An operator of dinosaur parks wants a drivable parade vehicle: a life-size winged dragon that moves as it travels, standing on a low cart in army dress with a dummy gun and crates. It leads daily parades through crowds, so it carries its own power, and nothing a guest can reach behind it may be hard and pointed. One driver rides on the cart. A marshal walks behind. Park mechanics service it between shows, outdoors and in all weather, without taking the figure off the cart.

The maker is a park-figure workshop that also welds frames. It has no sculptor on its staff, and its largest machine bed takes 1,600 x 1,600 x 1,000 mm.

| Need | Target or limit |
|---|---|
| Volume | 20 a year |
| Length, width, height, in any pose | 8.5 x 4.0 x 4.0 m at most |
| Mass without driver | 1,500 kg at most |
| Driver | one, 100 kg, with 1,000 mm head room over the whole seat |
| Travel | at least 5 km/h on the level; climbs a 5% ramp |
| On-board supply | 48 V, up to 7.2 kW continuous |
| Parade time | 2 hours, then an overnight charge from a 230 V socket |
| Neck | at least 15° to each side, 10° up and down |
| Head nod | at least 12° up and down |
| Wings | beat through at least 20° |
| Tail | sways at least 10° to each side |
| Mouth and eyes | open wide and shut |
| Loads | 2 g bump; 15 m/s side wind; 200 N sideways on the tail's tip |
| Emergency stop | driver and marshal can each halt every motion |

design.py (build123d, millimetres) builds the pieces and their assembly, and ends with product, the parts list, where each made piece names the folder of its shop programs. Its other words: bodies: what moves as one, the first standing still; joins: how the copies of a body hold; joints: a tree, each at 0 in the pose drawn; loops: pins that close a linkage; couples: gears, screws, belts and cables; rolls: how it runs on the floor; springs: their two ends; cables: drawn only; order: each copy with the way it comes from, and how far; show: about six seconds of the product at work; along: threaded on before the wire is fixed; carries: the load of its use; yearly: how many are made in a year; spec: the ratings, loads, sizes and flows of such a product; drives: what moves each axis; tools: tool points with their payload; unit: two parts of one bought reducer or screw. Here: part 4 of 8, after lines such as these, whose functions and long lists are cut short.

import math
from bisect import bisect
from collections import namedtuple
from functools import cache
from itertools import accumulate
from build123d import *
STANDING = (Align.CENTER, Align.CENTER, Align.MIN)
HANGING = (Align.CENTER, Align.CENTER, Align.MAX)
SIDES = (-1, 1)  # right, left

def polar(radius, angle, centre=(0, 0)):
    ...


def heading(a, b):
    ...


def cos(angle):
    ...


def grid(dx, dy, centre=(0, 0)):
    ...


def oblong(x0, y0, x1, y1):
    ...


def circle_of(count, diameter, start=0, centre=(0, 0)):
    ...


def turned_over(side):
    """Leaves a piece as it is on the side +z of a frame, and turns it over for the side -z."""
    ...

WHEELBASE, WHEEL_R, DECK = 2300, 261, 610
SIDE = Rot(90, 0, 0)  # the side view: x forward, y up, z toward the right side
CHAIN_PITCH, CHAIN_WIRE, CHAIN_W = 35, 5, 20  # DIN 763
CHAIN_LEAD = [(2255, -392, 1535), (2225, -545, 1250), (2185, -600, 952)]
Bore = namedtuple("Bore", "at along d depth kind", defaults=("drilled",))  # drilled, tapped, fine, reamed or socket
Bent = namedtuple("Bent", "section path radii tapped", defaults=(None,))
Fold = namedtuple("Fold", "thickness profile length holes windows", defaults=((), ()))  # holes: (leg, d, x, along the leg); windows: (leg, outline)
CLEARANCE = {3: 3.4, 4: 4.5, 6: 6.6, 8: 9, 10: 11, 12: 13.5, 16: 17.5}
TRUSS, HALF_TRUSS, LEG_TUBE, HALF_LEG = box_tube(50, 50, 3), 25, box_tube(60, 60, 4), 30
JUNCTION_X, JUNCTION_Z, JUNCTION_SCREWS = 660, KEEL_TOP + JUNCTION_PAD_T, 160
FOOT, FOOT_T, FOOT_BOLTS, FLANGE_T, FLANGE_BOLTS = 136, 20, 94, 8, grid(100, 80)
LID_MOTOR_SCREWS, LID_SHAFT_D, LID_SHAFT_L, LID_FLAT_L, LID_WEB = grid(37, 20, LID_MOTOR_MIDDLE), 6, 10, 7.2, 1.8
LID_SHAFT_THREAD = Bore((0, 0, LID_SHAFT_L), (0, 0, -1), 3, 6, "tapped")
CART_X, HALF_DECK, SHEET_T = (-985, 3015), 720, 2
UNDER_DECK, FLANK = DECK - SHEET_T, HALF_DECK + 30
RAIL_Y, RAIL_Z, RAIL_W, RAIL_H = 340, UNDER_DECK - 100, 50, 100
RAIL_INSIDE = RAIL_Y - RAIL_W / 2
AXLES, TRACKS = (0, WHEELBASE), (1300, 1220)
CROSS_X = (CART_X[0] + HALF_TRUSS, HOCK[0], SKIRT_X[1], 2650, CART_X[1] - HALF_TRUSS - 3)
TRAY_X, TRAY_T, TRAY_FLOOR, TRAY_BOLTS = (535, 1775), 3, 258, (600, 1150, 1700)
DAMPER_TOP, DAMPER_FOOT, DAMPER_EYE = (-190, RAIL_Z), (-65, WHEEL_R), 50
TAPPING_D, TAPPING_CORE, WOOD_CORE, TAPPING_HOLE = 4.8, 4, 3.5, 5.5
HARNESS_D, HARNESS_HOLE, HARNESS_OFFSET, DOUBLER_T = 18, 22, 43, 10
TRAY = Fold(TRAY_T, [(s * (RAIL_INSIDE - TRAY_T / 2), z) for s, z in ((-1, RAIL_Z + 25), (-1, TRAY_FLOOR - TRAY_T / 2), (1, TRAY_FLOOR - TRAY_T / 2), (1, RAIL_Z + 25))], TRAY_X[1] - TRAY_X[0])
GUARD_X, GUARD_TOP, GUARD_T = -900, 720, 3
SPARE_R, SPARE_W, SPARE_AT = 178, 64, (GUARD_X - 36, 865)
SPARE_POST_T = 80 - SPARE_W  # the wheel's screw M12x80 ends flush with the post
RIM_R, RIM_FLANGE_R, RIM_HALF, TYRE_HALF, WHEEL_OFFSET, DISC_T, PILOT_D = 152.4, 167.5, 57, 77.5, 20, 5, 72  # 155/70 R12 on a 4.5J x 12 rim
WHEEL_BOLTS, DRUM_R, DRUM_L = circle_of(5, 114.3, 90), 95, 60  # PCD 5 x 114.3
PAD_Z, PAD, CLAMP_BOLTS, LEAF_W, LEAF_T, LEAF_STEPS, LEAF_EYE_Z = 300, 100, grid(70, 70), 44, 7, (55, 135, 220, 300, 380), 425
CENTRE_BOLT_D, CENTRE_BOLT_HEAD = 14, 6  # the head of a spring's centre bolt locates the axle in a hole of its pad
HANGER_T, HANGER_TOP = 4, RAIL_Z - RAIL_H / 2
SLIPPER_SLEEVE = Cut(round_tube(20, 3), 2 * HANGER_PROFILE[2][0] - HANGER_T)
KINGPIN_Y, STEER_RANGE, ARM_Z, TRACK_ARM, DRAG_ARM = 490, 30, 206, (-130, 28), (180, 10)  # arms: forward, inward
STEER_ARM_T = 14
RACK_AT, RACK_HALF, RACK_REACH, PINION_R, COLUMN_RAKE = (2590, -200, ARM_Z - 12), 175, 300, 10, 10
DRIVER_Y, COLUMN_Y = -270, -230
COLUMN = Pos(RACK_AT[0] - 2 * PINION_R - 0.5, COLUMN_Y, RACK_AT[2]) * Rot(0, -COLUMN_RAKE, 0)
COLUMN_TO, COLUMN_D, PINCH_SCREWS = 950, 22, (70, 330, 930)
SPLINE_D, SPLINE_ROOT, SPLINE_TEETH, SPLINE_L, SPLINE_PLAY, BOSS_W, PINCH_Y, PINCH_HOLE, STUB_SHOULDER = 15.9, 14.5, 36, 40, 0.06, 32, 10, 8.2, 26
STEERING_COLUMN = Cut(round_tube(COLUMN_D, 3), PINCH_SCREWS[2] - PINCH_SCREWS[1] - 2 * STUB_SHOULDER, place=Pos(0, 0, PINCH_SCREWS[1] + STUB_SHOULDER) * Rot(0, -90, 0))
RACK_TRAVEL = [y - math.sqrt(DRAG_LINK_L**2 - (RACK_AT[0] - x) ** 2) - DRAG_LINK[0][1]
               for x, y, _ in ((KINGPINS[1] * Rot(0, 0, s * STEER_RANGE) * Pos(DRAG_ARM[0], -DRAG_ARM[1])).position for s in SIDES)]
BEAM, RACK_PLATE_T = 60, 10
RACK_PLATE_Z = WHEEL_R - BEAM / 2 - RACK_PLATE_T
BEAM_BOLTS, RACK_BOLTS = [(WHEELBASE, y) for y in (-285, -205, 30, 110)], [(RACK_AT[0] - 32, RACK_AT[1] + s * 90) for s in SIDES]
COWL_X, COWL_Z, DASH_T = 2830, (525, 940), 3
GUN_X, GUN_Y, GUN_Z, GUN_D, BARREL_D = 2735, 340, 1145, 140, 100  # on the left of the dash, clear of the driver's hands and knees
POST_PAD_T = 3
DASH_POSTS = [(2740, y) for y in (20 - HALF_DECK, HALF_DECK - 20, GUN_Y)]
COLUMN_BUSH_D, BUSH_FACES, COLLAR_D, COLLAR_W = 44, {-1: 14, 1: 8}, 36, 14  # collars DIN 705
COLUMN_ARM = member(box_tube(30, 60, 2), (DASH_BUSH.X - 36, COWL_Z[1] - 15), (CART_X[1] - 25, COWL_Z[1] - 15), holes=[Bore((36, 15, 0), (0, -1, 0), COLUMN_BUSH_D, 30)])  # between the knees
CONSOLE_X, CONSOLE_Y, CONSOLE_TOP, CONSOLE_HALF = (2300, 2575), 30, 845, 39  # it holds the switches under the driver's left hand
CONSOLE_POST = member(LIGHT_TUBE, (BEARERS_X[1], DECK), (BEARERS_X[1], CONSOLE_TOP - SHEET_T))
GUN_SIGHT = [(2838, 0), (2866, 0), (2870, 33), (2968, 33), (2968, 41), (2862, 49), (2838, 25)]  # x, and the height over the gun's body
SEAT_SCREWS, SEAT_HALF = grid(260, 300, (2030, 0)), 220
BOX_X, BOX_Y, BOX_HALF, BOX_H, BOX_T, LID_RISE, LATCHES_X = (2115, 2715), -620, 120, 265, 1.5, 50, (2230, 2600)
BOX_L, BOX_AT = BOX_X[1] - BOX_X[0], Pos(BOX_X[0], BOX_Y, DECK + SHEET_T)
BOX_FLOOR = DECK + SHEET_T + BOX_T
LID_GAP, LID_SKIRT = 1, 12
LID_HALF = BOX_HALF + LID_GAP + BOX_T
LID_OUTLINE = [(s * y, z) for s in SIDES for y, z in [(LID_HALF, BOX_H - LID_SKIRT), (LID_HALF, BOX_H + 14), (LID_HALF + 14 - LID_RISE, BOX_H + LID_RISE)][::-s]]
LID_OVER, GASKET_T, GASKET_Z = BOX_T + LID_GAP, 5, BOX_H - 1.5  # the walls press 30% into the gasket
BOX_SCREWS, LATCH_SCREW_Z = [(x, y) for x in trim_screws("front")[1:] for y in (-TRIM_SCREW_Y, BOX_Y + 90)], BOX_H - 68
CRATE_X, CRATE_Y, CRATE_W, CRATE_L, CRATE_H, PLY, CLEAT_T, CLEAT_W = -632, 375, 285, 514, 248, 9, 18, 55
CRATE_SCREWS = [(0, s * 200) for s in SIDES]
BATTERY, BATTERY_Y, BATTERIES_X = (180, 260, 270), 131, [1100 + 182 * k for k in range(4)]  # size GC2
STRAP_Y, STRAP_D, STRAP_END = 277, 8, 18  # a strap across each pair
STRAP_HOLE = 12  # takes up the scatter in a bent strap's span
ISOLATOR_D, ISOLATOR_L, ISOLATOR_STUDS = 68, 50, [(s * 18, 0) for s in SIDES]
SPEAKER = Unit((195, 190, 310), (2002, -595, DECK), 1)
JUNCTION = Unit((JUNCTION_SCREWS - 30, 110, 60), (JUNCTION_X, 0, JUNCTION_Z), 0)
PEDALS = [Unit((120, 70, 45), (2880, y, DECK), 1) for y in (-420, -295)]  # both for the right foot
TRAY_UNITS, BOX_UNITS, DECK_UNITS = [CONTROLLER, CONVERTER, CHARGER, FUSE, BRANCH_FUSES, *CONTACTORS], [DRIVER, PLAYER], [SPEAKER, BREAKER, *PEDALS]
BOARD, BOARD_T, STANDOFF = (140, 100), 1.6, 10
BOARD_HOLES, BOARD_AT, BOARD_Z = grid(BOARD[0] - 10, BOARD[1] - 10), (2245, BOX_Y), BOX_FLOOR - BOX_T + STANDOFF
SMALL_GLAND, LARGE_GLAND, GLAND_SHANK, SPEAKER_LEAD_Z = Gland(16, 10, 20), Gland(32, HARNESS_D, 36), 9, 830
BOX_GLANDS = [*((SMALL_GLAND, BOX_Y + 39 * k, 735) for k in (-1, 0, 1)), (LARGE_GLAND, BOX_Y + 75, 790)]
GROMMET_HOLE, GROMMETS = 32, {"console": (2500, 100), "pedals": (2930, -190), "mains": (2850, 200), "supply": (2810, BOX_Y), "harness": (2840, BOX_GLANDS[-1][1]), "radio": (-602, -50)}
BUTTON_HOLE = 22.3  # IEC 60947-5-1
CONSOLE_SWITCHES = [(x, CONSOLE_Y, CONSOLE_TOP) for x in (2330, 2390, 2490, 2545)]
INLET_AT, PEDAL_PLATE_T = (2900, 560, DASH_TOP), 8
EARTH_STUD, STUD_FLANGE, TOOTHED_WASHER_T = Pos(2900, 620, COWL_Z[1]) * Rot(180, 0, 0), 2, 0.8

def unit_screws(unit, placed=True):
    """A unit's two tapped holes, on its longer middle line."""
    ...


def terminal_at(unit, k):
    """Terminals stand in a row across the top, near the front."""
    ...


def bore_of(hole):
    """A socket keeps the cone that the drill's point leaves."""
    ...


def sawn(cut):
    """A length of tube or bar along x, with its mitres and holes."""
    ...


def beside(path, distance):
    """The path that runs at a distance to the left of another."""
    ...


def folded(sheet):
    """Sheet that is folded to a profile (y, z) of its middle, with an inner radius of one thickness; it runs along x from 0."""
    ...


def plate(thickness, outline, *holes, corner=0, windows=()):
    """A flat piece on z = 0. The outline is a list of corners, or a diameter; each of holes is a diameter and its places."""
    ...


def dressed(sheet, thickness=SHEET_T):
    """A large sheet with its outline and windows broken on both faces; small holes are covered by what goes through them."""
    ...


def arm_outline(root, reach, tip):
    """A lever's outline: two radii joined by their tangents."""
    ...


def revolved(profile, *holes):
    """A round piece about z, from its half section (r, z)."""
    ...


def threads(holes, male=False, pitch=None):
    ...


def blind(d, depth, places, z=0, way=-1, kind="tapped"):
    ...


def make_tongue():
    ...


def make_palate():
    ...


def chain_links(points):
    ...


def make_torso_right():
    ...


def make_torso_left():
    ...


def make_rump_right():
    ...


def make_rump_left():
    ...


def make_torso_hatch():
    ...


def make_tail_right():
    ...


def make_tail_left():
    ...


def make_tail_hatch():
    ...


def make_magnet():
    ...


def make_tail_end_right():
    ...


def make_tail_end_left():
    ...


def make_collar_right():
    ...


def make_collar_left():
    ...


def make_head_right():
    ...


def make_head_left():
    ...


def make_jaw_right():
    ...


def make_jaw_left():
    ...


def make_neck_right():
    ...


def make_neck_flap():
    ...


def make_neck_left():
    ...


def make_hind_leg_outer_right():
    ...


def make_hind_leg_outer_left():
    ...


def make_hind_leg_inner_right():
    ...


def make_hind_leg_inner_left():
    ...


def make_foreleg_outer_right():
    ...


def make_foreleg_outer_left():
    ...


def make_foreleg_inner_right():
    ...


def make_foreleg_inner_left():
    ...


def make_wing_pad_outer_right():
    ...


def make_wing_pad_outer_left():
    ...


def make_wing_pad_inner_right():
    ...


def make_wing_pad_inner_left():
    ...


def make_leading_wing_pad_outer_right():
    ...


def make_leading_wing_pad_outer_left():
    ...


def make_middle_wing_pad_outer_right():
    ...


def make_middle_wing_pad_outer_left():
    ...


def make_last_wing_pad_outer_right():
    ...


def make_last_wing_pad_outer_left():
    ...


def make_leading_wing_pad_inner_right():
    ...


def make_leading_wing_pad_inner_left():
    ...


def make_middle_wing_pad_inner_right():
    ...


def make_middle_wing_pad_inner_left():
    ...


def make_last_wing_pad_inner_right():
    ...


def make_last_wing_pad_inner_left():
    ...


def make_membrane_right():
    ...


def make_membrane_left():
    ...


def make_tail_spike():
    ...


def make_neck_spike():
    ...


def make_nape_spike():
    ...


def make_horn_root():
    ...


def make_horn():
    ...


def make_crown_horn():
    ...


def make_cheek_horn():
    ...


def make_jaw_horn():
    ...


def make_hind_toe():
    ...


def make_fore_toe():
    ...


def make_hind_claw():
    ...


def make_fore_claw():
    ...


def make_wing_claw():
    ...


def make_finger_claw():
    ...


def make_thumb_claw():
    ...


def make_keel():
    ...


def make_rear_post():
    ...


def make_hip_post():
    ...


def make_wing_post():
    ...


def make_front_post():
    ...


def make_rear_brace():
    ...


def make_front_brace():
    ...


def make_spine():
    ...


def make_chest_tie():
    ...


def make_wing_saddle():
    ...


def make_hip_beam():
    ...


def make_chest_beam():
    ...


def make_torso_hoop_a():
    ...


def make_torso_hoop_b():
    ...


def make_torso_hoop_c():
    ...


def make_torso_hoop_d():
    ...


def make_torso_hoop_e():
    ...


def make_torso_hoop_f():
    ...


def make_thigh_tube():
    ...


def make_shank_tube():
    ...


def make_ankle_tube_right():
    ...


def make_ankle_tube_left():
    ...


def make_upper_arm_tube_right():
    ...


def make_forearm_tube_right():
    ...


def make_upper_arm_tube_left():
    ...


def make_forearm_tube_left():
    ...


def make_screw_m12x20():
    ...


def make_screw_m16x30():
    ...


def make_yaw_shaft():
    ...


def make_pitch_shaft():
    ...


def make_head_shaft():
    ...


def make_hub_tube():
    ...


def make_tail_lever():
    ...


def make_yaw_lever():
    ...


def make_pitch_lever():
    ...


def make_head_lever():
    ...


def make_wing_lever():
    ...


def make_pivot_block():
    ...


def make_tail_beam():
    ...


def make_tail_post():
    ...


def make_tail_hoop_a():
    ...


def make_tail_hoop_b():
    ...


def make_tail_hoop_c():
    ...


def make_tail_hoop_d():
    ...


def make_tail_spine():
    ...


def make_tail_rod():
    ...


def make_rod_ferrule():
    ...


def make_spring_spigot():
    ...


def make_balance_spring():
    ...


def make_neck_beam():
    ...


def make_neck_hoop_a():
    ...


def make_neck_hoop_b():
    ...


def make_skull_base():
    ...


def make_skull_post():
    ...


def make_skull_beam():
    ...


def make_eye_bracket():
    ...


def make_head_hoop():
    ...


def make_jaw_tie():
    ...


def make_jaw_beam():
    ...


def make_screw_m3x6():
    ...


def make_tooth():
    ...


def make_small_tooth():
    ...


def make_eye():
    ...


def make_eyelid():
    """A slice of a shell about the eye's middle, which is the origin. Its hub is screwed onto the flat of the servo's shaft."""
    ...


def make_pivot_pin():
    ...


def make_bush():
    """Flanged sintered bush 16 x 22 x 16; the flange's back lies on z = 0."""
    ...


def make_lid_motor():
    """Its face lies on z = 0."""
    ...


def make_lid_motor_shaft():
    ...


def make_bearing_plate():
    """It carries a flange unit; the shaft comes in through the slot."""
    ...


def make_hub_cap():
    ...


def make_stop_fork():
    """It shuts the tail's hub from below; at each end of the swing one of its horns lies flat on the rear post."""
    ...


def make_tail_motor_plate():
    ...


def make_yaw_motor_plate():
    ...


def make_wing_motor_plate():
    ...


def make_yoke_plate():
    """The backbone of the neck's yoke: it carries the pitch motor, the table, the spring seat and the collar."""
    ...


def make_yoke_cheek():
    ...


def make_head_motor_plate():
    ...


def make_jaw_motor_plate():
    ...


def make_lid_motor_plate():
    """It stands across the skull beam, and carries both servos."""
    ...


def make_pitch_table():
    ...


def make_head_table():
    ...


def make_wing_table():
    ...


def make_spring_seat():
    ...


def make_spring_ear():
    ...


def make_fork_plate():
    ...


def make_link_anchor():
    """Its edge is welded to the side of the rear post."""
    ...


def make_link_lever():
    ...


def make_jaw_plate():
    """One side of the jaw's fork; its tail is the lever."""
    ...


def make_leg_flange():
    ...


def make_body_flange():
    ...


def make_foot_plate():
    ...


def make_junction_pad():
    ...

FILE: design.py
def make_guard_end():
    return plate(3, oblong(CART_X[0], UNDER_DECK - RAIL_H - 8, GUARD_X + 6, GUARD_TOP + 10), corner=6)


def make_spare_wheel_post():
    return plate(SPARE_POST_T, [(-50, DECK), (50, DECK), (25, SPARE_AT[1] + 25), (-25, SPARE_AT[1] + 25)], (12, [(0, SPARE_AT[1])]), corner=3)


def make_bumper_cap():
    return plate(5, oblong(-22, 0, 70, 40), corner=6)


def make_post_pad():
    """Spreads a dash post's load into the thin sheet."""
    return plate(POST_PAD_T, oblong(-18, -18, 18, 18), corner=3)


def make_dash():
    edge = HALF_DECK + SHEET_T
    return dressed(plate(DASH_T, oblong(DASH_POSTS[0][0] - 18, -edge, CART_X[1] + SHEET_T, edge), (BUTTON_HOLE, [INLET_AT[:2]]), corner=4), DASH_T)


def make_column_arm():
    return sawn(COLUMN_ARM)


def make_arm_cap():
    return plate(SHEET_T, grid(COLUMN_ARM.section["h"], COLUMN_ARM.section["w"]), corner=COLUMN_ARM.section["r"])


def make_console():
    return folded(console_sheet())


def make_console_post():
    return sawn(CONSOLE_POST)


def console_sheet():
    profile = [(CONSOLE_Y + s * CONSOLE_HALF, CONSOLE_TOP - drop) for s in SIDES for drop in (40, SHEET_T / 2)[::-s]]
    return Fold(SHEET_T, profile, CONSOLE_X[1] - CONSOLE_X[0], [(1, BUTTON_HOLE, x - CONSOLE_X[0], CONSOLE_HALF) for x, _, _ in CONSOLE_SWITCHES])


def make_pedal_plate():
    """It takes the brake pedal's load from under the deck into two crossmembers."""
    y = PEDALS[1].at[1]
    return plate(PEDAL_PLATE_T, oblong(CROSS_X[-2] + HALF_TRUSS, y - 50, CROSS_X[-1] - HALF_TRUSS, y + 50), (CLEARANCE[6], unit_screws(PEDALS[1])), corner=3)


def make_kick_mat():
    return plate(3, oblong(8 - HALF_DECK, DECK + 6, HALF_DECK - 8, COWL_Z[1] - 6), corner=10)


def tray_sheet():
    across = RAIL_INSIDE - TRAY_T / 2
    floor = [(CLEARANCE[6], screw) for unit in TRAY_UNITS for screw in unit_screws(unit)] + [(STRAP_HOLE, (x, s * STRAP_Y)) for x in BATTERIES_X for s in SIDES]
    walls = [(leg, CLEARANCE[10], x - TRAY_X[0], along) for x in TRAY_BOLTS for leg, along in ((0, 25), (2, RAIL_Z - TRAY_FLOOR + TRAY_T / 2))]
    return TRAY._replace(holes=walls + [(1, d, x - TRAY_X[0], y + across) for d, (x, y) in floor])


def show_box_sheet():
    """The floor and both ends."""
    back, front, half = -BOX_T / 2, BOX_L + BOX_T / 2, BOX_HALF - BOX_T
    holes = [(CLEARANCE[6], screw) for unit in BOX_UNITS for screw in unit_screws(unit)]
    holes += [(TAPPING_HOLE, screw) for screw in BOX_SCREWS] + [(4.2, (BOARD_AT[0] + x, BOARD_AT[1] + y)) for x, y in BOARD_HOLES]
    leads = [(0, SMALL_GLAND.thread + 0.2, half, DECK + SHEET_T + BOX_H - SPEAKER_LEAD_Z)] + [(2, gland.thread + 0.2, BOX_Y + half - y, z - BOX_FLOOR + BOX_T / 2) for gland, y, z in BOX_GLANDS]
    return Fold(BOX_T, [(back, BOX_H), (back, BOX_T / 2), (front, BOX_T / 2), (front, BOX_H)], 2 * half,
                leads + [(1, d, BOX_Y + half - y, x - BOX_X[0] - back) for d, (x, y) in holes])


def box_lid_sheet():
    return Fold(BOX_T, beside(LID_OUTLINE, -BOX_T / 2), BOX_L + 2 * LID_OVER)


def lid_frame(thickness):
    """The rim in the lid, and the gasket under it."""
    inside = LID_HALF - BOX_T
    return plate(thickness, oblong(-LID_OVER, -inside, BOX_L + LID_OVER, inside), windows=[oblong(14, 16 - BOX_HALF, BOX_L - 14, BOX_HALF - 16)], corner=2)


# The chain's last link opens, and hangs in a staple on the lid
LID_TOP, LAST_LINK = BOX_AT.position.Z + BOX_H + LID_RISE, chain_links(CHAIN_LEAD)[-1] * Pos(0, 0, CHAIN_PITCH / 2 - 4.2)
STAPLE = Bent(dict(type="round", d=6), [(s * 20, z) for s in SIDES for z in (0, LAST_LINK.position.Z - LID_TOP)[::-s]], [10, 10])
STAPLE_AT = Pos(LAST_LINK.position.X, LAST_LINK.position.Y, LID_TOP) * Rot(0, 0, heading((0, 0), tuple(LAST_LINK.y_axis.direction))) * SIDE

def make_box_side():
    return dressed(plate(BOX_T, oblong(-BOX_T, 0, BOX_L + BOX_T, BOX_H), (TAPPING_CORE, [(x - BOX_X[0], LATCH_SCREW_Z) for x in LATCHES_X]), corner=2), BOX_T)


def make_box_rib():
    return plate(SHEET_T, grid(20, BOX_H - LID_SKIRT - 10), corner=2)


def make_lid_end():
    return dressed(plate(BOX_T, LID_OUTLINE, corner=2), BOX_T)


def make_box_shim():
    """As thick as the trim's flange, which lies under the box's other edge."""
    return plate(SHEET_T, 30, (TAPPING_HOLE, [(0, 0)]))


def make_latch():
    """A toggle latch on the wall y = -BOX_HALF; its strap lies over the lid's shoulder."""
    strap = [(-BOX_HALF, LATCH_SCREW_Z - 10), (-BOX_HALF, BOX_H - 30), (-LID_HALF, BOX_H - LID_SKIRT - 4), *LID_OUTLINE[1:3], (LID_OUTLINE[2][0] + 30, BOX_H + LID_RISE)]
    with BuildPart() as part:
        with BuildSketch(Plane.YZ):
            Polygon(*strap, *beside(strap, 2.5)[::-1], align=None)
        extrude(amount=12, both=True)
        with Locations((0, -LID_HALF - 7, BOX_H - 28)):
            Box(16, 12, 56)
        with Locations((0, -LID_HALF - 7, BOX_H - 4)):
            Cylinder(5, 44, rotation=(0, 90, 0))
        add(bore_of(Bore((0, -BOX_HALF, LATCH_SCREW_Z), (0, -1, 0), TAPPING_HOLE, 3)), mode=Mode.SUBTRACT)
    return part.part


def make_crate_side():
    return plate(PLY, oblong(-CRATE_L / 2, PLY, CRATE_L / 2, CRATE_H - PLY))


def make_crate_end():
    return plate(PLY, oblong(PLY - CRATE_W / 2, PLY, CRATE_W / 2 - PLY, CRATE_H - PLY))


def make_crate_floor():
    return plate(PLY, grid(CRATE_W, CRATE_L + 2 * CLEAT_T), (WOOD_CORE, CRATE_SCREWS))


def make_crate_lid():
    return plate(PLY, grid(CRATE_W, CRATE_L + 2 * CLEAT_T))


def make_crate_cleat():
    return plate(CLEAT_T, grid(CRATE_H - 2 * PLY, CLEAT_W))


def make_crate_handle():
    return plate(CLEAT_T, grid(CRATE_W - 2 * CLEAT_W, 45))


def make_crate_batten():
    return plate(CLEAT_T, grid(CRATE_W - 40, CLEAT_W))


def make_gun_wheel():
    teeth = [polar(r, 30 * k + turn) for k in range(12) for r, turn in ((85, -10), (100, -5), (100, 5), (85, 10))]
    return plate(6, teeth, (GUN_D + 0.15, [(0, 0)]))


def make_gun_band():
    return plate(6, GUN_D + 14, (GUN_D + 0.15, [(0, 0)]))


def make_gun_plate():
    return plate(2, grid(76, 84), corner=4, windows=[grid(8, 32, (x, 0)) for x in (-18, 0, 18)])


def make_gun_sight():
    return plate(4, GUN_SIGHT, corner=2)


def make_gun_tail():
    """A cone whose spigot is glued into the gun's body."""
    return revolved([(0, -15), (GUN_D / 2 - 2.2, -15), (GUN_D / 2 - 2.2, 0), (GUN_D / 2, 3), (GUN_D / 2, 15), (58, 40), (37, 66), (11, 84), (0, 84)])


def make_seat():
    """A high-backed bucket seat, low for head room under the chest; x and z as on the cart."""
    with BuildPart() as part:
        with BuildSketch(Plane.XZ) as side:
            Polygon((1835, DECK + 8), (2230, DECK + 8), (2240, 700), (1890, 670), (1880, 1345), (1790, 1345), (1745, 790), align=None)
            chamfer(side.vertices(), 22)
        extrude(amount=SEAT_HALF - 45, both=True)
        with BuildSketch(*[Plane.XZ.offset(s * (SEAT_HALF - 25)) for s in SIDES]) as bolster:
            Polygon((1860, DECK + 12), (2200, DECK + 12), (2200, 730), (1960, 740), (1958, 960), (1915, 1240), (1860, 1325), (1788, 1325), (1760, 800), align=None)
            chamfer(bolster.vertices(), 14)
        extrude(amount=25, both=True, taper=12)
        with Locations(*[(2030, y, DECK) for _, y in SEAT_SCREWS[1:3]]):
            Box(330, 36, 30, align=STANDING)
        for hole in blind(8, 20, SEAT_SCREWS, DECK, 1):
            add(bore_of(hole), mode=Mode.SUBTRACT)
    return part.part


# ================================================================ running gear, bought
def make_tyre():
    half = [(RIM_R, RIM_HALF), (RIM_FLANGE_R + 1, RIM_HALF), (178, 70), (195, TYRE_HALF - 1), (215, TYRE_HALF), (238, 72), (253, 62), (WHEEL_R, 46)]
    half += [(r, z + dz) for z in (32, 12) for r, dz in ((WHEEL_R, 3), (WHEEL_R - 6, 0), (WHEEL_R, -3))]
    return revolved(half + [(r, -z) for r, z in half[::-1]])


def make_rim():
    face, well = WHEEL_OFFSET + DISC_T, RIM_R - 3
    profile = [(PILOT_D / 2, WHEEL_OFFSET), (DRUM_R + 2, WHEEL_OFFSET), (118, 34), (126, 14), (well, 14), (well, -RIM_HALF - 4), (RIM_FLANGE_R, -RIM_HALF - 4), (RIM_FLANGE_R, -RIM_HALF),
               (RIM_R, -RIM_HALF), (RIM_R, RIM_HALF), (RIM_FLANGE_R, RIM_HALF), (RIM_FLANGE_R, RIM_HALF + 8), (well, RIM_HALF + 4), (well - 7, 20), (130, 20), (121, 40),
               (DRUM_R - 8, face), (PILOT_D / 2, face)]
    with BuildPart() as part:
        add(revolved(profile, *blind(CLEARANCE[12], DISC_T, WHEEL_BOLTS, face)))
        with Locations((*polar(136, 250), 19)):
            Cylinder(4, 36, align=STANDING)  # valve
    return part.part


def wheel_hub(cap):
    """A brake drum with its pilot, grease cap and stub; the wheel lies on z = 0."""
    pilot = PILOT_D / 2 - 0.1
    return revolved([(0, -DRUM_L - 30), (15, -DRUM_L - 30), (15, -DRUM_L), (DRUM_R, -DRUM_L), (DRUM_R, -4), (DRUM_R - 4, 0), (pilot, 0), (pilot, 14), (pilot - 6, 16),
                     (pilot - 6, cap - 14), (pilot - 12, cap - 5), (10, cap), (0, cap)], *blind(12, 26, WHEEL_BOLTS))


def make_spare_wheel():
    half = [(CLEARANCE[12] / 2, SPARE_W / 2), (28, SPARE_W / 2), (36, 8), (95, 8), (104, 24), (125, SPARE_W / 2), (155, SPARE_W / 2), (172, 22), (SPARE_R, 10)]
    return revolved(half + [(r, -z) for r, z in half[::-1]])


def axle_holes():
    return [hole for s in SIDES for hole in (*blind(10, 24, [(x, s * RAIL_Y + y) for x, y in CLAMP_BOLTS], PAD_Z),
                                             Bore((DAMPER_FOOT[0], s * RAIL_INSIDE, DAMPER_FOOT[1]), (0, s, 0), 12, 26, "tapped"))]


def axle(body, *holes):
    """An axle's body with its spring pads and damper lugs."""
    with BuildPart() as part:
        add(body)
        for s in SIDES:
            with Locations((0, s * RAIL_Y, PAD_Z)):
                Box(PAD - 6, PAD - 2, 26, align=HANGING)
            with Locations((DAMPER_FOOT[0] / 2 - 9, s * (RAIL_INSIDE + 15), DAMPER_FOOT[1])):
                Box(18 - DAMPER_FOOT[0], 30, 34)
        for hole in (*axle_holes(), *blind(CENTRE_BOLT_D + 0.3, CENTRE_BOLT_HEAD + 2, [(0, s * RAIL_Y) for s in SIDES], PAD_Z), *holes):
            add(bore_of(hole), mode=Mode.SUBTRACT)
    return part.part


def make_transaxle():
    end = TRACKS[0] / 2 + WHEEL_OFFSET - DRUM_L - 0.2
    with BuildPart() as part:
        with Locations(Pos(0, 0, WHEEL_R) * Rot(-90, 0, 0)):
            Cylinder(30, 2 * end)
            Cylinder(95, 130)
            with Locations(*[(0, 0, s * (end - 3)) for s in SIDES]):
                Cylinder(DRUM_R + 4, 6)
            with Locations((150, -40, 0)):
                Cylinder(76, 100)
                Cylinder(85, 270, align=STANDING)
                with Locations((0, -92, 180)):
                    Box(70, 30, 90)
    return axle(part.part, *[Bore((0, s * end, WHEEL_R), (0, -s, 0), 30.1, 30) for s in SIDES])


BEAM_HOLES = blind(10, 20, [(0, y) for _, y in BEAM_BOLTS], WHEEL_R - BEAM / 2, 1)


def make_front_axle():
    with BuildPart() as part:
        with BuildSketch(Plane.XY.offset(WHEEL_R)):
            SlotCenterToCenter(2 * KINGPIN_Y, BEAM - 4, rotation=90)
            with Locations(*[(0, s * KINGPIN_Y) for s in SIDES]):
                Circle(12.05, mode=Mode.SUBTRACT)
        extrude(amount=BEAM / 2, both=True)
    return axle(part.part, *BEAM_HOLES)


DRAG_ARM_HOLE = blind(12, STEER_ARM_T, [(DRAG_ARM[0], -DRAG_ARM[1])], ARM_Z)


def knuckle(side):
    """A yoke on its kingpin, with the brake's back plate and the steering arms."""
    face = TRACKS[1] / 2 + WHEEL_OFFSET - DRUM_L - 0.2 - KINGPIN_Y
    with BuildPart() as part:
        with BuildSketch(*[Plane.XY.offset(WHEEL_R + s * (BEAM / 2 + 15.1)) for s in SIDES]):
            add(arm_outline(26, face - 35, 20), rotation=90 * side)
        extrude(amount=15, both=True)
        with Locations((0, 0, WHEEL_R)):
            Cylinder(12, BEAM + 10)
            with Locations(Pos(0, side * face) * Rot(90 * side, 0, 0)):
                Cylinder(DRUM_R + 4, 6, align=STANDING)
                Box(46, BEAM + 40, 38, align=STANDING)
                Cylinder(15.05, 30, align=STANDING, mode=Mode.SUBTRACT)
        with BuildSketch(Plane.XY.offset(ARM_Z)):
            for forward, inward in (TRACK_ARM, DRAG_ARM)[:1 + (side > 0)]:
                add(arm_outline(22, math.hypot(forward, inward), 15), rotation=heading((0, 0), (forward, -side * inward)))
        extrude(amount=-STEER_ARM_T)
        with Locations((TRACK_ARM[0], -side * TRACK_ARM[1], ARM_Z)):
            add(revolved([(0, 0), (12, 0), (12, 3), (8, 3), (8, 21), (12, 21), (12, 25), (0, 25)]))
        if side > 0:
            add(bore_of(DRAG_ARM_HOLE[0]), mode=Mode.SUBTRACT)
    return part.part


def make_track_rod():
    half = KINGPIN_Y - TRACK_ARM[1]
    with BuildPart() as part:
        Cylinder(8, 2 * half, rotation=(90, 0, 0))
        with Locations(*[(0, s * half) for s in SIDES]):
            Cylinder(17, 17.8)
            Hole(8.05)
    return part.part


RACK_HOLES = blind(10, 20, [(x - RACK_AT[0], y - RACK_AT[1]) for x, y in RACK_BOLTS], RACK_PLATE_Z - RACK_AT[2])
RACK_COLLAR = 85
RACK_END_HOLE = blind(12, STEER_ARM_T, [(0, RACK_REACH)], ARM_Z - RACK_AT[2])


def make_rack_housing():
    top = RACK_PLATE_Z - RACK_AT[2]
    with BuildPart() as part:
        with Locations((0, RACK_HALF + 6)):
            Cylinder(19, 2 * RACK_HALF + 90, align=STANDING, rotation=(90, 0, 0))
        with Locations(*[(hole.at[0] + 8, hole.at[1], top) for hole in RACK_HOLES]):
            Box(44, 30, top + 10, align=HANGING)
        with Locations(Pos(RACK_AT).inverse() * COLUMN):
            Cylinder(22, 44)
            Cylinder(PINION_R + 0.05, 30.2, mode=Mode.SUBTRACT)
            Cylinder(8, 40, align=STANDING, mode=Mode.SUBTRACT)
        with Locations((0, RACK_HALF + 10)):
            Cylinder(10.05, 2 * RACK_HALF + 90, align=STANDING, rotation=(90, 0, 0), mode=Mode.SUBTRACT)
        with Locations((0, RACK_COLLAR + RACK_TRAVEL[1] + 4)):
            Cylinder(13.5, RACK_TRAVEL[1] - RACK_TRAVEL[0] + 8, align=STANDING, rotation=(90, 0, 0), mode=Mode.SUBTRACT)  # its ends stop the rack's collar
        for hole in RACK_HOLES:
            add(bore_of(hole), mode=Mode.SUBTRACT)
    return part.part


def make_rack_plate():
    """Four screws, wide apart on the axle beam, hold it by friction against a kerb blow."""
    x0, x1, y, left = WHEELBASE - 25, RACK_AT[0] - 10, RACK_AT[1], BEAM_BOLTS[-1][1] + 25
    outline = [(x0, y - 110), (x1, y - 110), (x1, COLUMN_Y - 22), (x1 - 50, COLUMN_Y - 22), (x1 - 50, COLUMN_Y + 22), (x1, COLUMN_Y + 22), (x1, y + 110), (x0 + 50, left), (x0, left)]
    return dressed(plate(RACK_PLATE_T, outline, (CLEARANCE[10], BEAM_BOLTS + RACK_BOLTS), (150, [(x0 + 135, y)]), (100, [(x0 + 105, y + 160)]), corner=12), RACK_PLATE_T)


def make_rack():
    with BuildPart() as part:
        with Locations((0, RACK_REACH - 16)):
            Cylinder(10, RACK_REACH + 134, align=STANDING, rotation=(90, 0, 0))
        with Locations((0, RACK_REACH - 6, ARM_Z - RACK_AT[2])):
            Box(28, 40, STEER_ARM_T, align=HANGING)
        with Locations((0, RACK_COLLAR)):
            Cylinder(13, 8, rotation=(90, 0, 0))
        add(bore_of(RACK_END_HOLE[0]), mode=Mode.SUBTRACT)
    return part.part


COLLAR_HOLE = Bore((COLLAR_D / 2, 0, COLLAR_W / 2), (-1, 0, 0), 6, (COLLAR_D - COLUMN_D) / 2 + 1, "tapped")


def spline_outline(play=0):
    return [polar(((SPLINE_D, SPLINE_ROOT)[k % 2] + play) / 2, 180 * k / SPLINE_TEETH) for k in range(2 * SPLINE_TEETH)]


def splined_end():
    """The middle of its groove lies at z = 0."""
    with BuildPart() as part:
        with BuildSketch():
            Polygon(*spline_outline(), align=None)
        extrude(amount=SPLINE_L / 2, both=True)
        add(revolved(grid(PINCH_HOLE, PINCH_HOLE, (PINCH_Y, 0))), mode=Mode.SUBTRACT)
    return part.part


def pinch_boss():
    with BuildPart() as part:
        with BuildSketch():
            with Locations((0, 4)):
                RectangleRounded(BOSS_W, BOSS_W + 4, 3)
            Polygon(*spline_outline(SPLINE_PLAY), align=None, mode=Mode.SUBTRACT)
            Polygon(*oblong(-1, 0, 1, BOSS_W), align=None, mode=Mode.SUBTRACT)
        extrude(amount=SPLINE_L / 2 + 0.5, both=True)
        with Locations((0, PINCH_Y)):
            Cylinder(PINCH_HOLE / 2, BOSS_W, rotation=(0, 90, 0), mode=Mode.SUBTRACT)
    return part.part


def make_pinion():
    neck = PINCH_SCREWS[0] - SPLINE_L / 2
    with BuildPart() as part:
        add(revolved([(0, -15), (PINION_R, -15), (PINION_R, 15), (SPLINE_D / 2, 15), (SPLINE_D / 2, neck - 2), (7, neck - 1), (7, neck), (0, neck)]))
        add(Pos(0, 0, PINCH_SCREWS[0]) * splined_end())
    return part.part


def make_spline_stub():
    """Its spigot is welded into the column's tube."""
    neck, spigot = SPLINE_L / 2, COLUMN_D / 2 - STEERING_COLUMN.section["wall"] - 0.15
    with BuildPart() as part:
        add(splined_end())
        add(revolved([(0, neck), (7, neck), (7, neck + 1), (COLUMN_D / 2, neck + 1), (COLUMN_D / 2, STUB_SHOULDER), (spigot, STUB_SHOULDER), (spigot, 55), (7, 56), (0, 56)]))
    return part.part


def make_steering_shaft():
    """It lets the rack move with the sprung axle."""
    low, high = (z + way * (SPLINE_L / 2 + 0.5) for z, way in zip(PINCH_SCREWS, (1, -1)))
    with BuildPart() as part:
        add(revolved([(0, low), (13, low), (13, low + 28), (9, low + 28), (9, 180), (13, 180), (13, high), (0, high)]))
        for z, way in zip(PINCH_SCREWS, (1, -1)):
            with Locations((0, 0, z + 48 * way)):
                Sphere(21)
            add(Pos(0, 0, z) * pinch_boss())
    return part.part


def make_column_collar():
    return revolved(oblong(COLUMN_D / 2 + 0.02, 0, COLLAR_D / 2, COLLAR_W), COLLAR_HOLE)


def make_steering_wheel():
    with BuildPart() as part:
        add(revolved(circle_of(10, 28, centre=(146, 22))))
        add(revolved(oblong(0, 0.5, 30, 20)))
        with Locations(*[Rot(0, 0, turn) * Pos(80, 0, 15) * Rot(0, -4, 0) for turn in (60, 180, 300)]):
            Box(130, 28, 8)
        add(Pos(0, 0, PINCH_SCREWS[2] - COLUMN_TO) * pinch_boss())
    return part.part


def make_column_bush():
    """It sits square in the deck or the column's arm; its bore and its two thrust faces are raked with the column."""
    with BuildPart() as part:
        Cylinder(COLUMN_BUSH_D / 2 - 0.2, 18, align=HANGING)
        Cylinder(COLUMN_BUSH_D / 2 + 10, 12, align=STANDING)
        with Locations(Rot(0, -COLUMN_RAKE, 0)):
            Cylinder(COLUMN_D / 2 + 0.25, 60, mode=Mode.SUBTRACT)
            with Locations(*[turned_over(s) * Pos(0, 0, BUSH_FACES[s]) for s in SIDES]):
                Cylinder(COLLAR_D, 20, align=STANDING, mode=Mode.SUBTRACT)
    return part.part


def make_leaf_spring():
    """Four leaves on a centre bolt, with an eye in front and a slipper behind; drawn in the side view."""
    top, flat, reach = PAD_Z + 4 * LEAF_T, LEAF_STEPS[0], LEAF_STEPS[-1]
    halves = []
    for s, end in ((-1, HANGER_TOP - HANGER_T), (1, LEAF_EYE_Z - 10)):
        back = [(s * x, top + (end - top) * ((x - flat) / (reach - flat)) ** 1.6) for x in LEAF_STEPS]
        belly = [(x, z - (4 - k) * LEAF_T) for k in range(4) for x, z in back[k:k + 2]]
        halves.append(back + ([(-reach - 45, end), (-reach - 45, end - LEAF_T)] if s < 0 else []) + belly[::-1])
    with BuildPart() as part:
        with BuildSketch():
            Polygon(*halves[0], *halves[1][::-1], align=None)
        extrude(amount=LEAF_W / 2, both=True)
        with Locations(Pos(0, PAD_Z - CENTRE_BOLT_HEAD) * Rot(-90, 0, 0)):
            Cylinder(CENTRE_BOLT_D / 2, CENTRE_BOLT_HEAD + 4 * LEAF_T + 12, align=STANDING)
        with Locations((reach, LEAF_EYE_Z)):
            Cylinder(18, SLIPPER_SLEEVE.length)
            Hole(6.1)
    return part.part


def make_spring_clamp():
    return plate(10, grid(PAD - 6, PAD - 2), (CLEARANCE[10], CLAMP_BOLTS), (CENTRE_BOLT_D + 6, [(0, 0)]), corner=10)


def make_damper():
    length = math.dist(DAMPER_FOOT, DAMPER_TOP)
    with BuildPart() as part:
        add(revolved([(0, 0), (8, 0), (8, 40), (17, 44), (17, 160), (21, 160), (21, length - 28), (8, length - 24), (8, length), (0, length)]), rotation=(0, 90, 0))
        with Locations((0, 0), (length, 0)):
            Cylinder(15, DAMPER_EYE)
            Hole(6.1)
    return part.part


# ================================================================ electrics, bought
def unit_holes(unit):
    return blind(6, 14, unit_screws(unit, False), 0, 1)


def unit_case(unit):
    length, width, height = unit.size
    with BuildPart() as part:
        with BuildSketch():
            RectangleRounded(length, width, 6)
        extrude(amount=height)
        if unit.fins:
            with Locations(*[(-50, width * ((k + 0.5) / unit.fins - 0.5), height) for k in range(unit.fins)]):
                Box(length, width / unit.fins - 8, 30, mode=Mode.SUBTRACT)
        with Locations(*[terminal_at(unit, k) for k in range(unit.terminals)]):
            Cylinder(7, 10, align=STANDING)
        for hole in unit_holes(unit):
            add(bore_of(hole), mode=Mode.SUBTRACT)
    return part.part


def pedal(unit, width):
    with BuildPart() as part:
        add(unit_case(unit))
        with Locations(Pos(-45, 0, unit.size[2] - 8) * Rot(0, 25, 0)):
            Box(10, 24, 90, align=STANDING)
            with Locations((-8, 0, 110)):
                Box(12, width, 100)
    return part.part


def make_loudspeaker():
    length, width, height = SPEAKER.size
    with BuildPart() as part:
        Box(length, width, height, align=STANDING)
        chamfer(part.edges().filter_by(Axis.Z) + part.edges().group_by(Axis.Z)[-1], 8)
        with Locations((0, -width / 2, height / 2)):
            Box(length - 44, 8, height - 44, mode=Mode.SUBTRACT)
        with Locations((-20, 0, height)):
            Cylinder(16, 22, align=STANDING)
            with Locations(Pos(0, 0, 14) * Rot(0, 60, 0)):
                Cylinder(5, 115, align=STANDING)  # aerial of its radio microphone
        for hole in unit_holes(SPEAKER):
            add(bore_of(hole), mode=Mode.SUBTRACT)
    return part.part


BATTERY_POSTS = [(s * 55, s * 90, BATTERY[2]) for s in SIDES]  # plus, minus


def make_battery():
    with BuildPart() as part:
        with BuildSketch():
            RectangleRounded(*BATTERY[:2], 8)
        extrude(amount=BATTERY[2])
        with Locations(*BATTERY_POSTS):
            Cylinder(9, 18, align=STANDING)
    return part.part


def make_junction_box():
    with BuildPart() as part:
        with BuildSketch():
            RectangleRounded(*JUNCTION.size[:2], 8)
        extrude(amount=JUNCTION.size[2])
        add(plate(4, grid(JUNCTION_SCREWS + 20, 36), (CLEARANCE[6], [(s * JUNCTION_SCREWS / 2, 0) for s in SIDES]), corner=6))
    return part.part


def make_stop_button():
    return revolved([(0, -18), (11, -18), (11, 0), (15, 0), (15, 14), (11, 16), (11, 24), (20, 26), (20, 35), (15, 39), (0, 39)])


def make_key_switch():
    with BuildPart() as part:
        add(revolved([(0, -18), (11, -18), (11, 0), (15, 0), (15, 12), (12, 15), (0, 15)]))
        Box(22, 3, 40, align=STANDING)
    return part.part


def make_selector_switch():
    with BuildPart() as part:
        add(revolved([(0, -18), (11, -18), (11, 0), (15, 0), (15, 12), (12, 15), (0, 15)]))
        Box(26, 7, 28, align=STANDING)
    return part.part


def make_mains_inlet():
    return revolved([(0, -45), (8, -45), (8, -18), (11, -18), (11, 0), (16, 0), (16, 16), (14, 18), (0, 18)])


def make_isolator():
    with BuildPart() as part:
        Cylinder(ISOLATOR_D / 2, ISOLATOR_L, align=HANGING)
        Cylinder(11, 18, align=HANGING, mode=Mode.SUBTRACT)
        with Locations(*[(*stud, -ISOLATOR_L) for stud in ISOLATOR_STUDS]):
            Cylinder(7, 14, align=HANGING)
    return part.part


def make_isolator_knob():
    with BuildPart() as part:
        add(revolved([(0, -18), (11, -18), (11, 0), (25, 0), (25, 8), (22, 11), (0, 11)]))
        Box(10, 42, 26, align=STANDING)
    return part.part


def make_earth_stud():
    return revolved([(0, 0), (8, 0), (8, STUD_FLANGE), (4, STUD_FLANGE), (4, 20), (0, 20)])


def make_toothed_washer():
    return plate(TOOTHED_WASHER_T, 15, (8.4, [(0, 0)]))


def cable_gland(gland):
    with BuildPart() as part:
        Cylinder(gland.thread / 2, GLAND_SHANK, align=HANGING)
        Cylinder(gland.flats / 2 - 1, 24, align=STANDING)
        with BuildSketch(Plane.XY, Plane.XY.offset(12)):
            RegularPolygon(gland.flats / 2, 6, major_radius=False)
        extrude(amount=6)
        Hole(gland.cable / 2 + 0.05)
    return part.part


def gland_nut(gland):
    return plate(5, circle_of(6, (gland.flats + 2) / cos(30)), (gland.thread, [(0, 0)]))


def gland_places(size):
    """On the outside of the box's front wall."""
    return [Pos(BOX_X[1] + BOX_T, y, z) * Rot(0, 90, 0) for gland, y, z in BOX_GLANDS if gland is size]


def make_gland_m16():
    return cable_gland(SMALL_GLAND)


def make_gland_m32():
    return cable_gland(LARGE_GLAND)


def make_gland_nut_m16():
    return gland_nut(SMALL_GLAND)


def make_gland_nut_m32():
    return gland_nut(LARGE_GLAND)


def make_harness_bush():
    """It lines the hole through deck and foot plate."""
    hole, top = HARNESS_HOLE / 2 + 0.1, SHEET_T + FOOT_T
    return revolved([(HARNESS_D / 2, -2), (hole + 2, -2), (hole + 2, 0), (hole, 0), (hole, top), (HARNESS_D / 2, top)])


def make_contact_block():
    """It screws onto the barrel of a button from under the panel."""
    with BuildPart() as part:
        Cylinder(15, 22, align=HANGING)
        with Locations((0, 0, -22)):
            Box(30, 40, 22, align=HANGING)
        Cylinder(11, 18, align=HANGING, mode=Mode.SUBTRACT)
    return part.part


def make_grommet():
    """The sheet's top lies at z = 0."""
    groove = GROMMET_HOLE / 2
    return revolved([(13, -5), (16, -5), (17.5, -SHEET_T), (groove, -SHEET_T), (groove, 0), (20, 0), (20, 2), (13, 2)])


def make_standoff():
    return revolved(oblong(1.5, 0, 2.1, STANDOFF))


def make_show_board():
    return plate(BOARD_T, grid(*BOARD), (3.2, BOARD_HOLES))


# ================================================================ pieces
HIDE, WEB, BONE, GUM = "#84868f paint", "#cf6a50 paint", "#d6d5d8 plastic", "#c4838c paint"
WING_HIDE, CART_GREY, ARMY_GREEN, PRIMER, BLACK, GUN_GREY = "#6d6872 paint", "#8c8a90 paint", "#5b7a55 paint", "#7a3a2c paint", "#252528 paint", "#6a6c73 paint"


def foam(finish=HIDE):
    """Sponge foam, carved from block. Its hide of stretch knit and brushed neutral-cure silicone, with the colour in the last coat, is not drawn."""
    return {"material": "foam", "finish": finish.replace("plastic", "paint")}


def cloth(finish):
    """Polyester stretch knit; the same silicone seals its faces and edges, and sets its bellies."""
    return {"material": "fabric", "finish": finish}


def plastic(finish=BONE, material="ASA"):
    return {"material": material, "finish": finish}


def steel(finish=PRIMER, grade="mild steel S235"):
    return {"material": grade, "finish": finish}


def skeleton(finish=PRIMER):
    return steel(finish, "structural steel S355")


def bought(name, finish=None, material=None, grams=None, **more):
    return {key: value for key, value in dict(bought=name, finish=finish, material=material, grams=grams, **more).items() if value}


SWING_GEARMOTOR = "two-stage worm gearbox 030/050, 300:1, with slip clutch set to 95 N m, DC motor 24 V 150 W, 3000 rpm, IP65, and Hall sensor"
LIFT_GEARMOTOR = "two-stage worm gearbox 030/050, 300:1, with DC motor 24 V 350 W, 3000 rpm, IP65, and Hall sensor"
HEAD_GEARMOTOR = "spur and worm gearbox 030, 150:1, with DC motor 24 V 100 W, 3000 rpm, IP65, and Hall sensor"
JAW_GEARMOTOR = "worm gearbox 030, 60:1, with DC motor 24 V 60 W, 1800 rpm, IP65, and Hall sensor"
LID_GEARMOTOR = "bus servo 24 V 10 W, 46.5 x 28.5 x 34, 60 rpm, absolute encoder, RS485, IP65"
TRANSAXLE = "transaxle with motor 48 V 5 kW at 2000 rpm, gearbox 16:1, differential, drum brakes and parking brake"
STEERING_AXLE, STEERING_RACK = "steered beam axle 900 kg with knuckles, track rod and braked hubs", "steering rack and pinion, 63 mm a turn"
ROAD_WHEEL = "wheel 155/70 R12 on a steel rim 4.5J x 12, PCD 5 x 114.3"


PIECES = {
    "Torso right": (make_torso_right, foam()),
    "Torso left": (make_torso_left, foam()),
    "Rump right": (make_rump_right, foam()),
    "Rump left": (make_rump_left, foam()),
    "Torso hatch": (make_torso_hatch, foam()),
    "Tail right": (make_tail_right, foam()),
    "Tail left": (make_tail_left, foam()),
    "Tail hatch": (make_tail_hatch, foam()),
    "Magnet": (make_magnet, bought("block magnet 40 x 10 x 5, N42, epoxy coated", "black plastic", "neodymium", 15)),
    "Tail end right": (make_tail_end_right, foam()),
    "Tail end left": (make_tail_end_left, foam()),
    "Collar right": (make_collar_right, foam()),
    "Collar left": (make_collar_left, foam()),
    "Neck right": (make_neck_right, foam()),
    "Neck left": (make_neck_left, foam()),
    "Head right": (make_head_right, foam()),
    "Head left": (make_head_left, foam()),
    "Jaw right": (make_jaw_right, foam()),
    "Jaw left": (make_jaw_left, foam()),
    "Neck flap": (make_neck_flap, foam()),
    "Hind leg outer right": (make_hind_leg_outer_right, foam()),
    "Hind leg outer left": (make_hind_leg_outer_left, foam()),
    "Hind leg inner right": (make_hind_leg_inner_right, foam()),
    "Hind leg inner left": (make_hind_leg_inner_left, foam()),
    "Foreleg outer right": (make_foreleg_outer_right, foam()),
    "Foreleg outer left": (make_foreleg_outer_left, foam()),
    "Foreleg inner right": (make_foreleg_inner_right, foam()),
    "Foreleg inner left": (make_foreleg_inner_left, foam()),
    "Wing pad outer right": (make_wing_pad_outer_right, foam(WING_HIDE)),
    "Wing pad outer left": (make_wing_pad_outer_left, foam(WING_HIDE)),
    "Wing pad inner right": (make_wing_pad_inner_right, foam(WING_HIDE)),
    "Wing pad inner left": (make_wing_pad_inner_left, foam(WING_HIDE)),
    "Leading wing pad outer right": (make_leading_wing_pad_outer_right, foam(WING_HIDE)),
    "Leading wing pad outer left": (make_leading_wing_pad_outer_left, foam(WING_HIDE)),
    "Middle wing pad outer right": (make_middle_wing_pad_outer_right, foam(WING_HIDE)),
    "Middle wing pad outer left": (make_middle_wing_pad_outer_left, foam(WING_HIDE)),
    "Last wing pad outer right": (make_last_wing_pad_outer_right, foam(WING_HIDE)),
    "Last wing pad outer left": (make_last_wing_pad_outer_left, foam(WING_HIDE)),
    "Leading wing pad inner right": (make_leading_wing_pad_inner_right, foam(WING_HIDE)),
    "Leading wing pad inner left": (make_leading_wing_pad_inner_left, foam(WING_HIDE)),
    "Middle wing pad inner right": (make_middle_wing_pad_inner_right, foam(WING_HIDE)),
    "Middle wing pad inner left": (make_middle_wing_pad_inner_left, foam(WING_HIDE)),
    "Last wing pad inner right": (make_last_wing_pad_inner_right, foam(WING_HIDE)),
    "Last wing pad inner left": (make_last_wing_pad_inner_left, foam(WING_HIDE)),
    "Membrane right": (make_membrane_right, cloth(WEB)),
    "Membrane left": (make_membrane_left, cloth(WEB)),
    "Tongue": (make_tongue, foam(GUM)),
    "Palate": (make_palate, foam(GUM)),
    "Tail spike": (make_tail_spike, foam(BONE)),
    "Neck spike": (make_neck_spike, plastic()),
    "Nape spike": (make_nape_spike, plastic()),
    "Horn root": (make_horn_root, plastic(HIDE)),
    "Horn": (make_horn, plastic()),
    "Crown horn": (make_crown_horn, plastic()),
    "Cheek horn": (make_cheek_horn, plastic()),
    "Jaw horn": (make_jaw_horn, plastic()),
    "Hind toe": (make_hind_toe, plastic(HIDE)),
    "Fore toe": (make_fore_toe, plastic(HIDE)),
    "Hind claw": (make_hind_claw, plastic()),
    "Fore claw": (make_fore_claw, plastic()),
    "Wing claw": (make_wing_claw, foam(BONE)),
    "Finger claw": (make_finger_claw, foam(BONE)),
    "Thumb claw": (make_thumb_claw, plastic()),
    "Tooth": (make_tooth, plastic()),
    "Small tooth": (make_small_tooth, plastic()),
    "Keel": (make_keel, skeleton()),
    "Rear post": (make_rear_post, skeleton()),
    "Hip post": (make_hip_post, skeleton()),
    "Wing post": (make_wing_post, skeleton()),
    "Front post": (make_front_post, skeleton()),
    "Rear brace": (make_rear_brace, skeleton()),
    "Front brace": (make_front_brace, skeleton()),
    "Spine": (make_spine, skeleton()),
    "Chest tie": (make_chest_tie, skeleton()),
    "Wing saddle": (make_wing_saddle, skeleton(WING_HIDE)),
    "Hip beam": (make_hip_beam, skeleton()),
    "Chest beam": (make_chest_beam, skeleton()),
    "Body flange": (make_body_flange, skeleton(HIDE)),
    "Bearing plate": (make_bearing_plate, skeleton()),
    "Tail motor plate": (make_tail_motor_plate, skeleton()),
    "Yaw motor plate": (make_yaw_motor_plate, skeleton()),
    "Wing motor plate": (make_wing_motor_plate, skeleton()),
    "Wing table": (make_wing_table, skeleton(WING_HIDE)),
    "Link anchor": (make_link_anchor, skeleton()),

    "Junction pad": (make_junction_pad, skeleton()),
    "Torso hoop A": (make_torso_hoop_a, steel()),
    "Torso hoop B": (make_torso_hoop_b, steel()),
    "Torso hoop C": (make_torso_hoop_c, steel()),
    "Torso hoop D": (make_torso_hoop_d, steel()),
    "Torso hoop E": (make_torso_hoop_e, steel()),
    "Torso hoop F": (make_torso_hoop_f, steel()),
    "Thigh tube": (make_thigh_tube, skeleton()),
    "Shank tube": (make_shank_tube, skeleton()),
    "Ankle tube right": (make_ankle_tube_right, skeleton()),
    "Ankle tube left": (make_ankle_tube_left, skeleton()),
    "Upper arm tube right": (make_upper_arm_tube_right, skeleton(GUN_GREY)),
    "Forearm tube right": (make_forearm_tube_right, skeleton(GUN_GREY)),
    "Upper arm tube left": (make_upper_arm_tube_left, skeleton(GUN_GREY)),
    "Forearm tube left": (make_forearm_tube_left, skeleton(GUN_GREY)),
    "Leg flange": (make_leg_flange, skeleton(HIDE)),
    "Foot plate": (make_foot_plate, skeleton(CART_GREY)),
    "Screw M12x20": (make_screw_m12x20, bought("ISO4762 M12x20")),
    "Screw M16x30": (make_screw_m16x30, bought("ISO4762 M16x30")),
    "Yaw shaft": (make_yaw_shaft, skeleton()),
    "Pitch shaft": (make_pitch_shaft, skeleton()),
    "Head shaft": (make_head_shaft, skeleton()),
    "Hub tube": (make_hub_tube, skeleton()),
    "Hub cap": (make_hub_cap, skeleton()),
    "Stop fork": (make_stop_fork, skeleton()),
    "Tail lever": (make_tail_lever, skeleton()),
    "Yaw lever": (make_yaw_lever, skeleton()),
    "Pitch lever": (make_pitch_lever, skeleton()),
    "Head lever": (make_head_lever, skeleton()),
    "Wing lever": (make_wing_lever, skeleton(WING_HIDE)),
    "Pivot block": (make_pivot_block, skeleton()),
    "Tail beam": (make_tail_beam, skeleton()),
    "Tail post": (make_tail_post, skeleton()),
    "Fork plate": (make_fork_plate, skeleton()),
    "Tail hoop A": (make_tail_hoop_a, steel()),
    "Tail hoop B": (make_tail_hoop_b, steel()),
    "Tail hoop C": (make_tail_hoop_c, steel()),
    "Tail hoop D": (make_tail_hoop_d, steel()),
    "Tail spine": (make_tail_spine, skeleton()),
    "Link lever": (make_link_lever, skeleton()),
    "Tail rod": (make_tail_rod, bought("glass-fibre rod 20 x 760", "white plastic", "glass-fibre polyester", 450)),
    "Rod ferrule": (make_rod_ferrule, plastic()),
    "Yoke plate": (make_yoke_plate, skeleton()),
    "Yoke cheek": (make_yoke_cheek, skeleton()),
    "Pitch table": (make_pitch_table, skeleton()),
    "Spring seat": (make_spring_seat, skeleton()),
    "Spring spigot": (make_spring_spigot, skeleton(PRIMER)),
    "Balance spring": (make_balance_spring, steel("blackened steel", "spring steel")),
    "Neck beam": (make_neck_beam, skeleton()),
    "Spring ear": (make_spring_ear, skeleton()),
    "Head table": (make_head_table, skeleton()),
    "Head motor plate": (make_head_motor_plate, skeleton()),
    "Neck hoop A": (make_neck_hoop_a, steel()),
    "Neck hoop B": (make_neck_hoop_b, steel()),
    "Skull base": (make_skull_base, skeleton()),
    "Skull post": (make_skull_post, skeleton()),
    "Skull beam": (make_skull_beam, skeleton()),
    "Jaw motor plate": (make_jaw_motor_plate, skeleton()),
    "Lid motor plate": (make_lid_motor_plate, skeleton()),
    "Eye bracket": (make_eye_bracket, skeleton()),
    "Head hoop": (make_head_hoop, steel()),
    "Jaw plate": (make_jaw_plate, skeleton()),
    "Jaw tie": (make_jaw_tie, skeleton()),
    "Jaw beam": (make_jaw_beam, skeleton()),
    "Eye": (make_eye, plastic("#b3261e plastic")),
    "Eyelid": (make_eyelid, plastic(HIDE)),
    "Lid motor": (make_lid_motor, bought(LID_GEARMOTOR, "aluminium", "aluminium", 94, threads=threads(blind(3, 5, LID_MOTOR_SCREWS)))),
    "Lid motor shaft": (make_lid_motor_shaft, bought(LID_GEARMOTOR, "steel", "steel", 6, threads=threads([LID_SHAFT_THREAD]))),
    "Screw M3x6": (make_screw_m3x6, bought("ISO4762 M3x6")),
    "Bush": (make_bush, bought("flanged sintered bush 16 x 22 x 16, flange 28 x 3", "bronze", "sintered bronze", 25)),
    "Pivot pin": (make_pivot_pin, steel("zinc steel", "alloy steel 42CrMo4")),
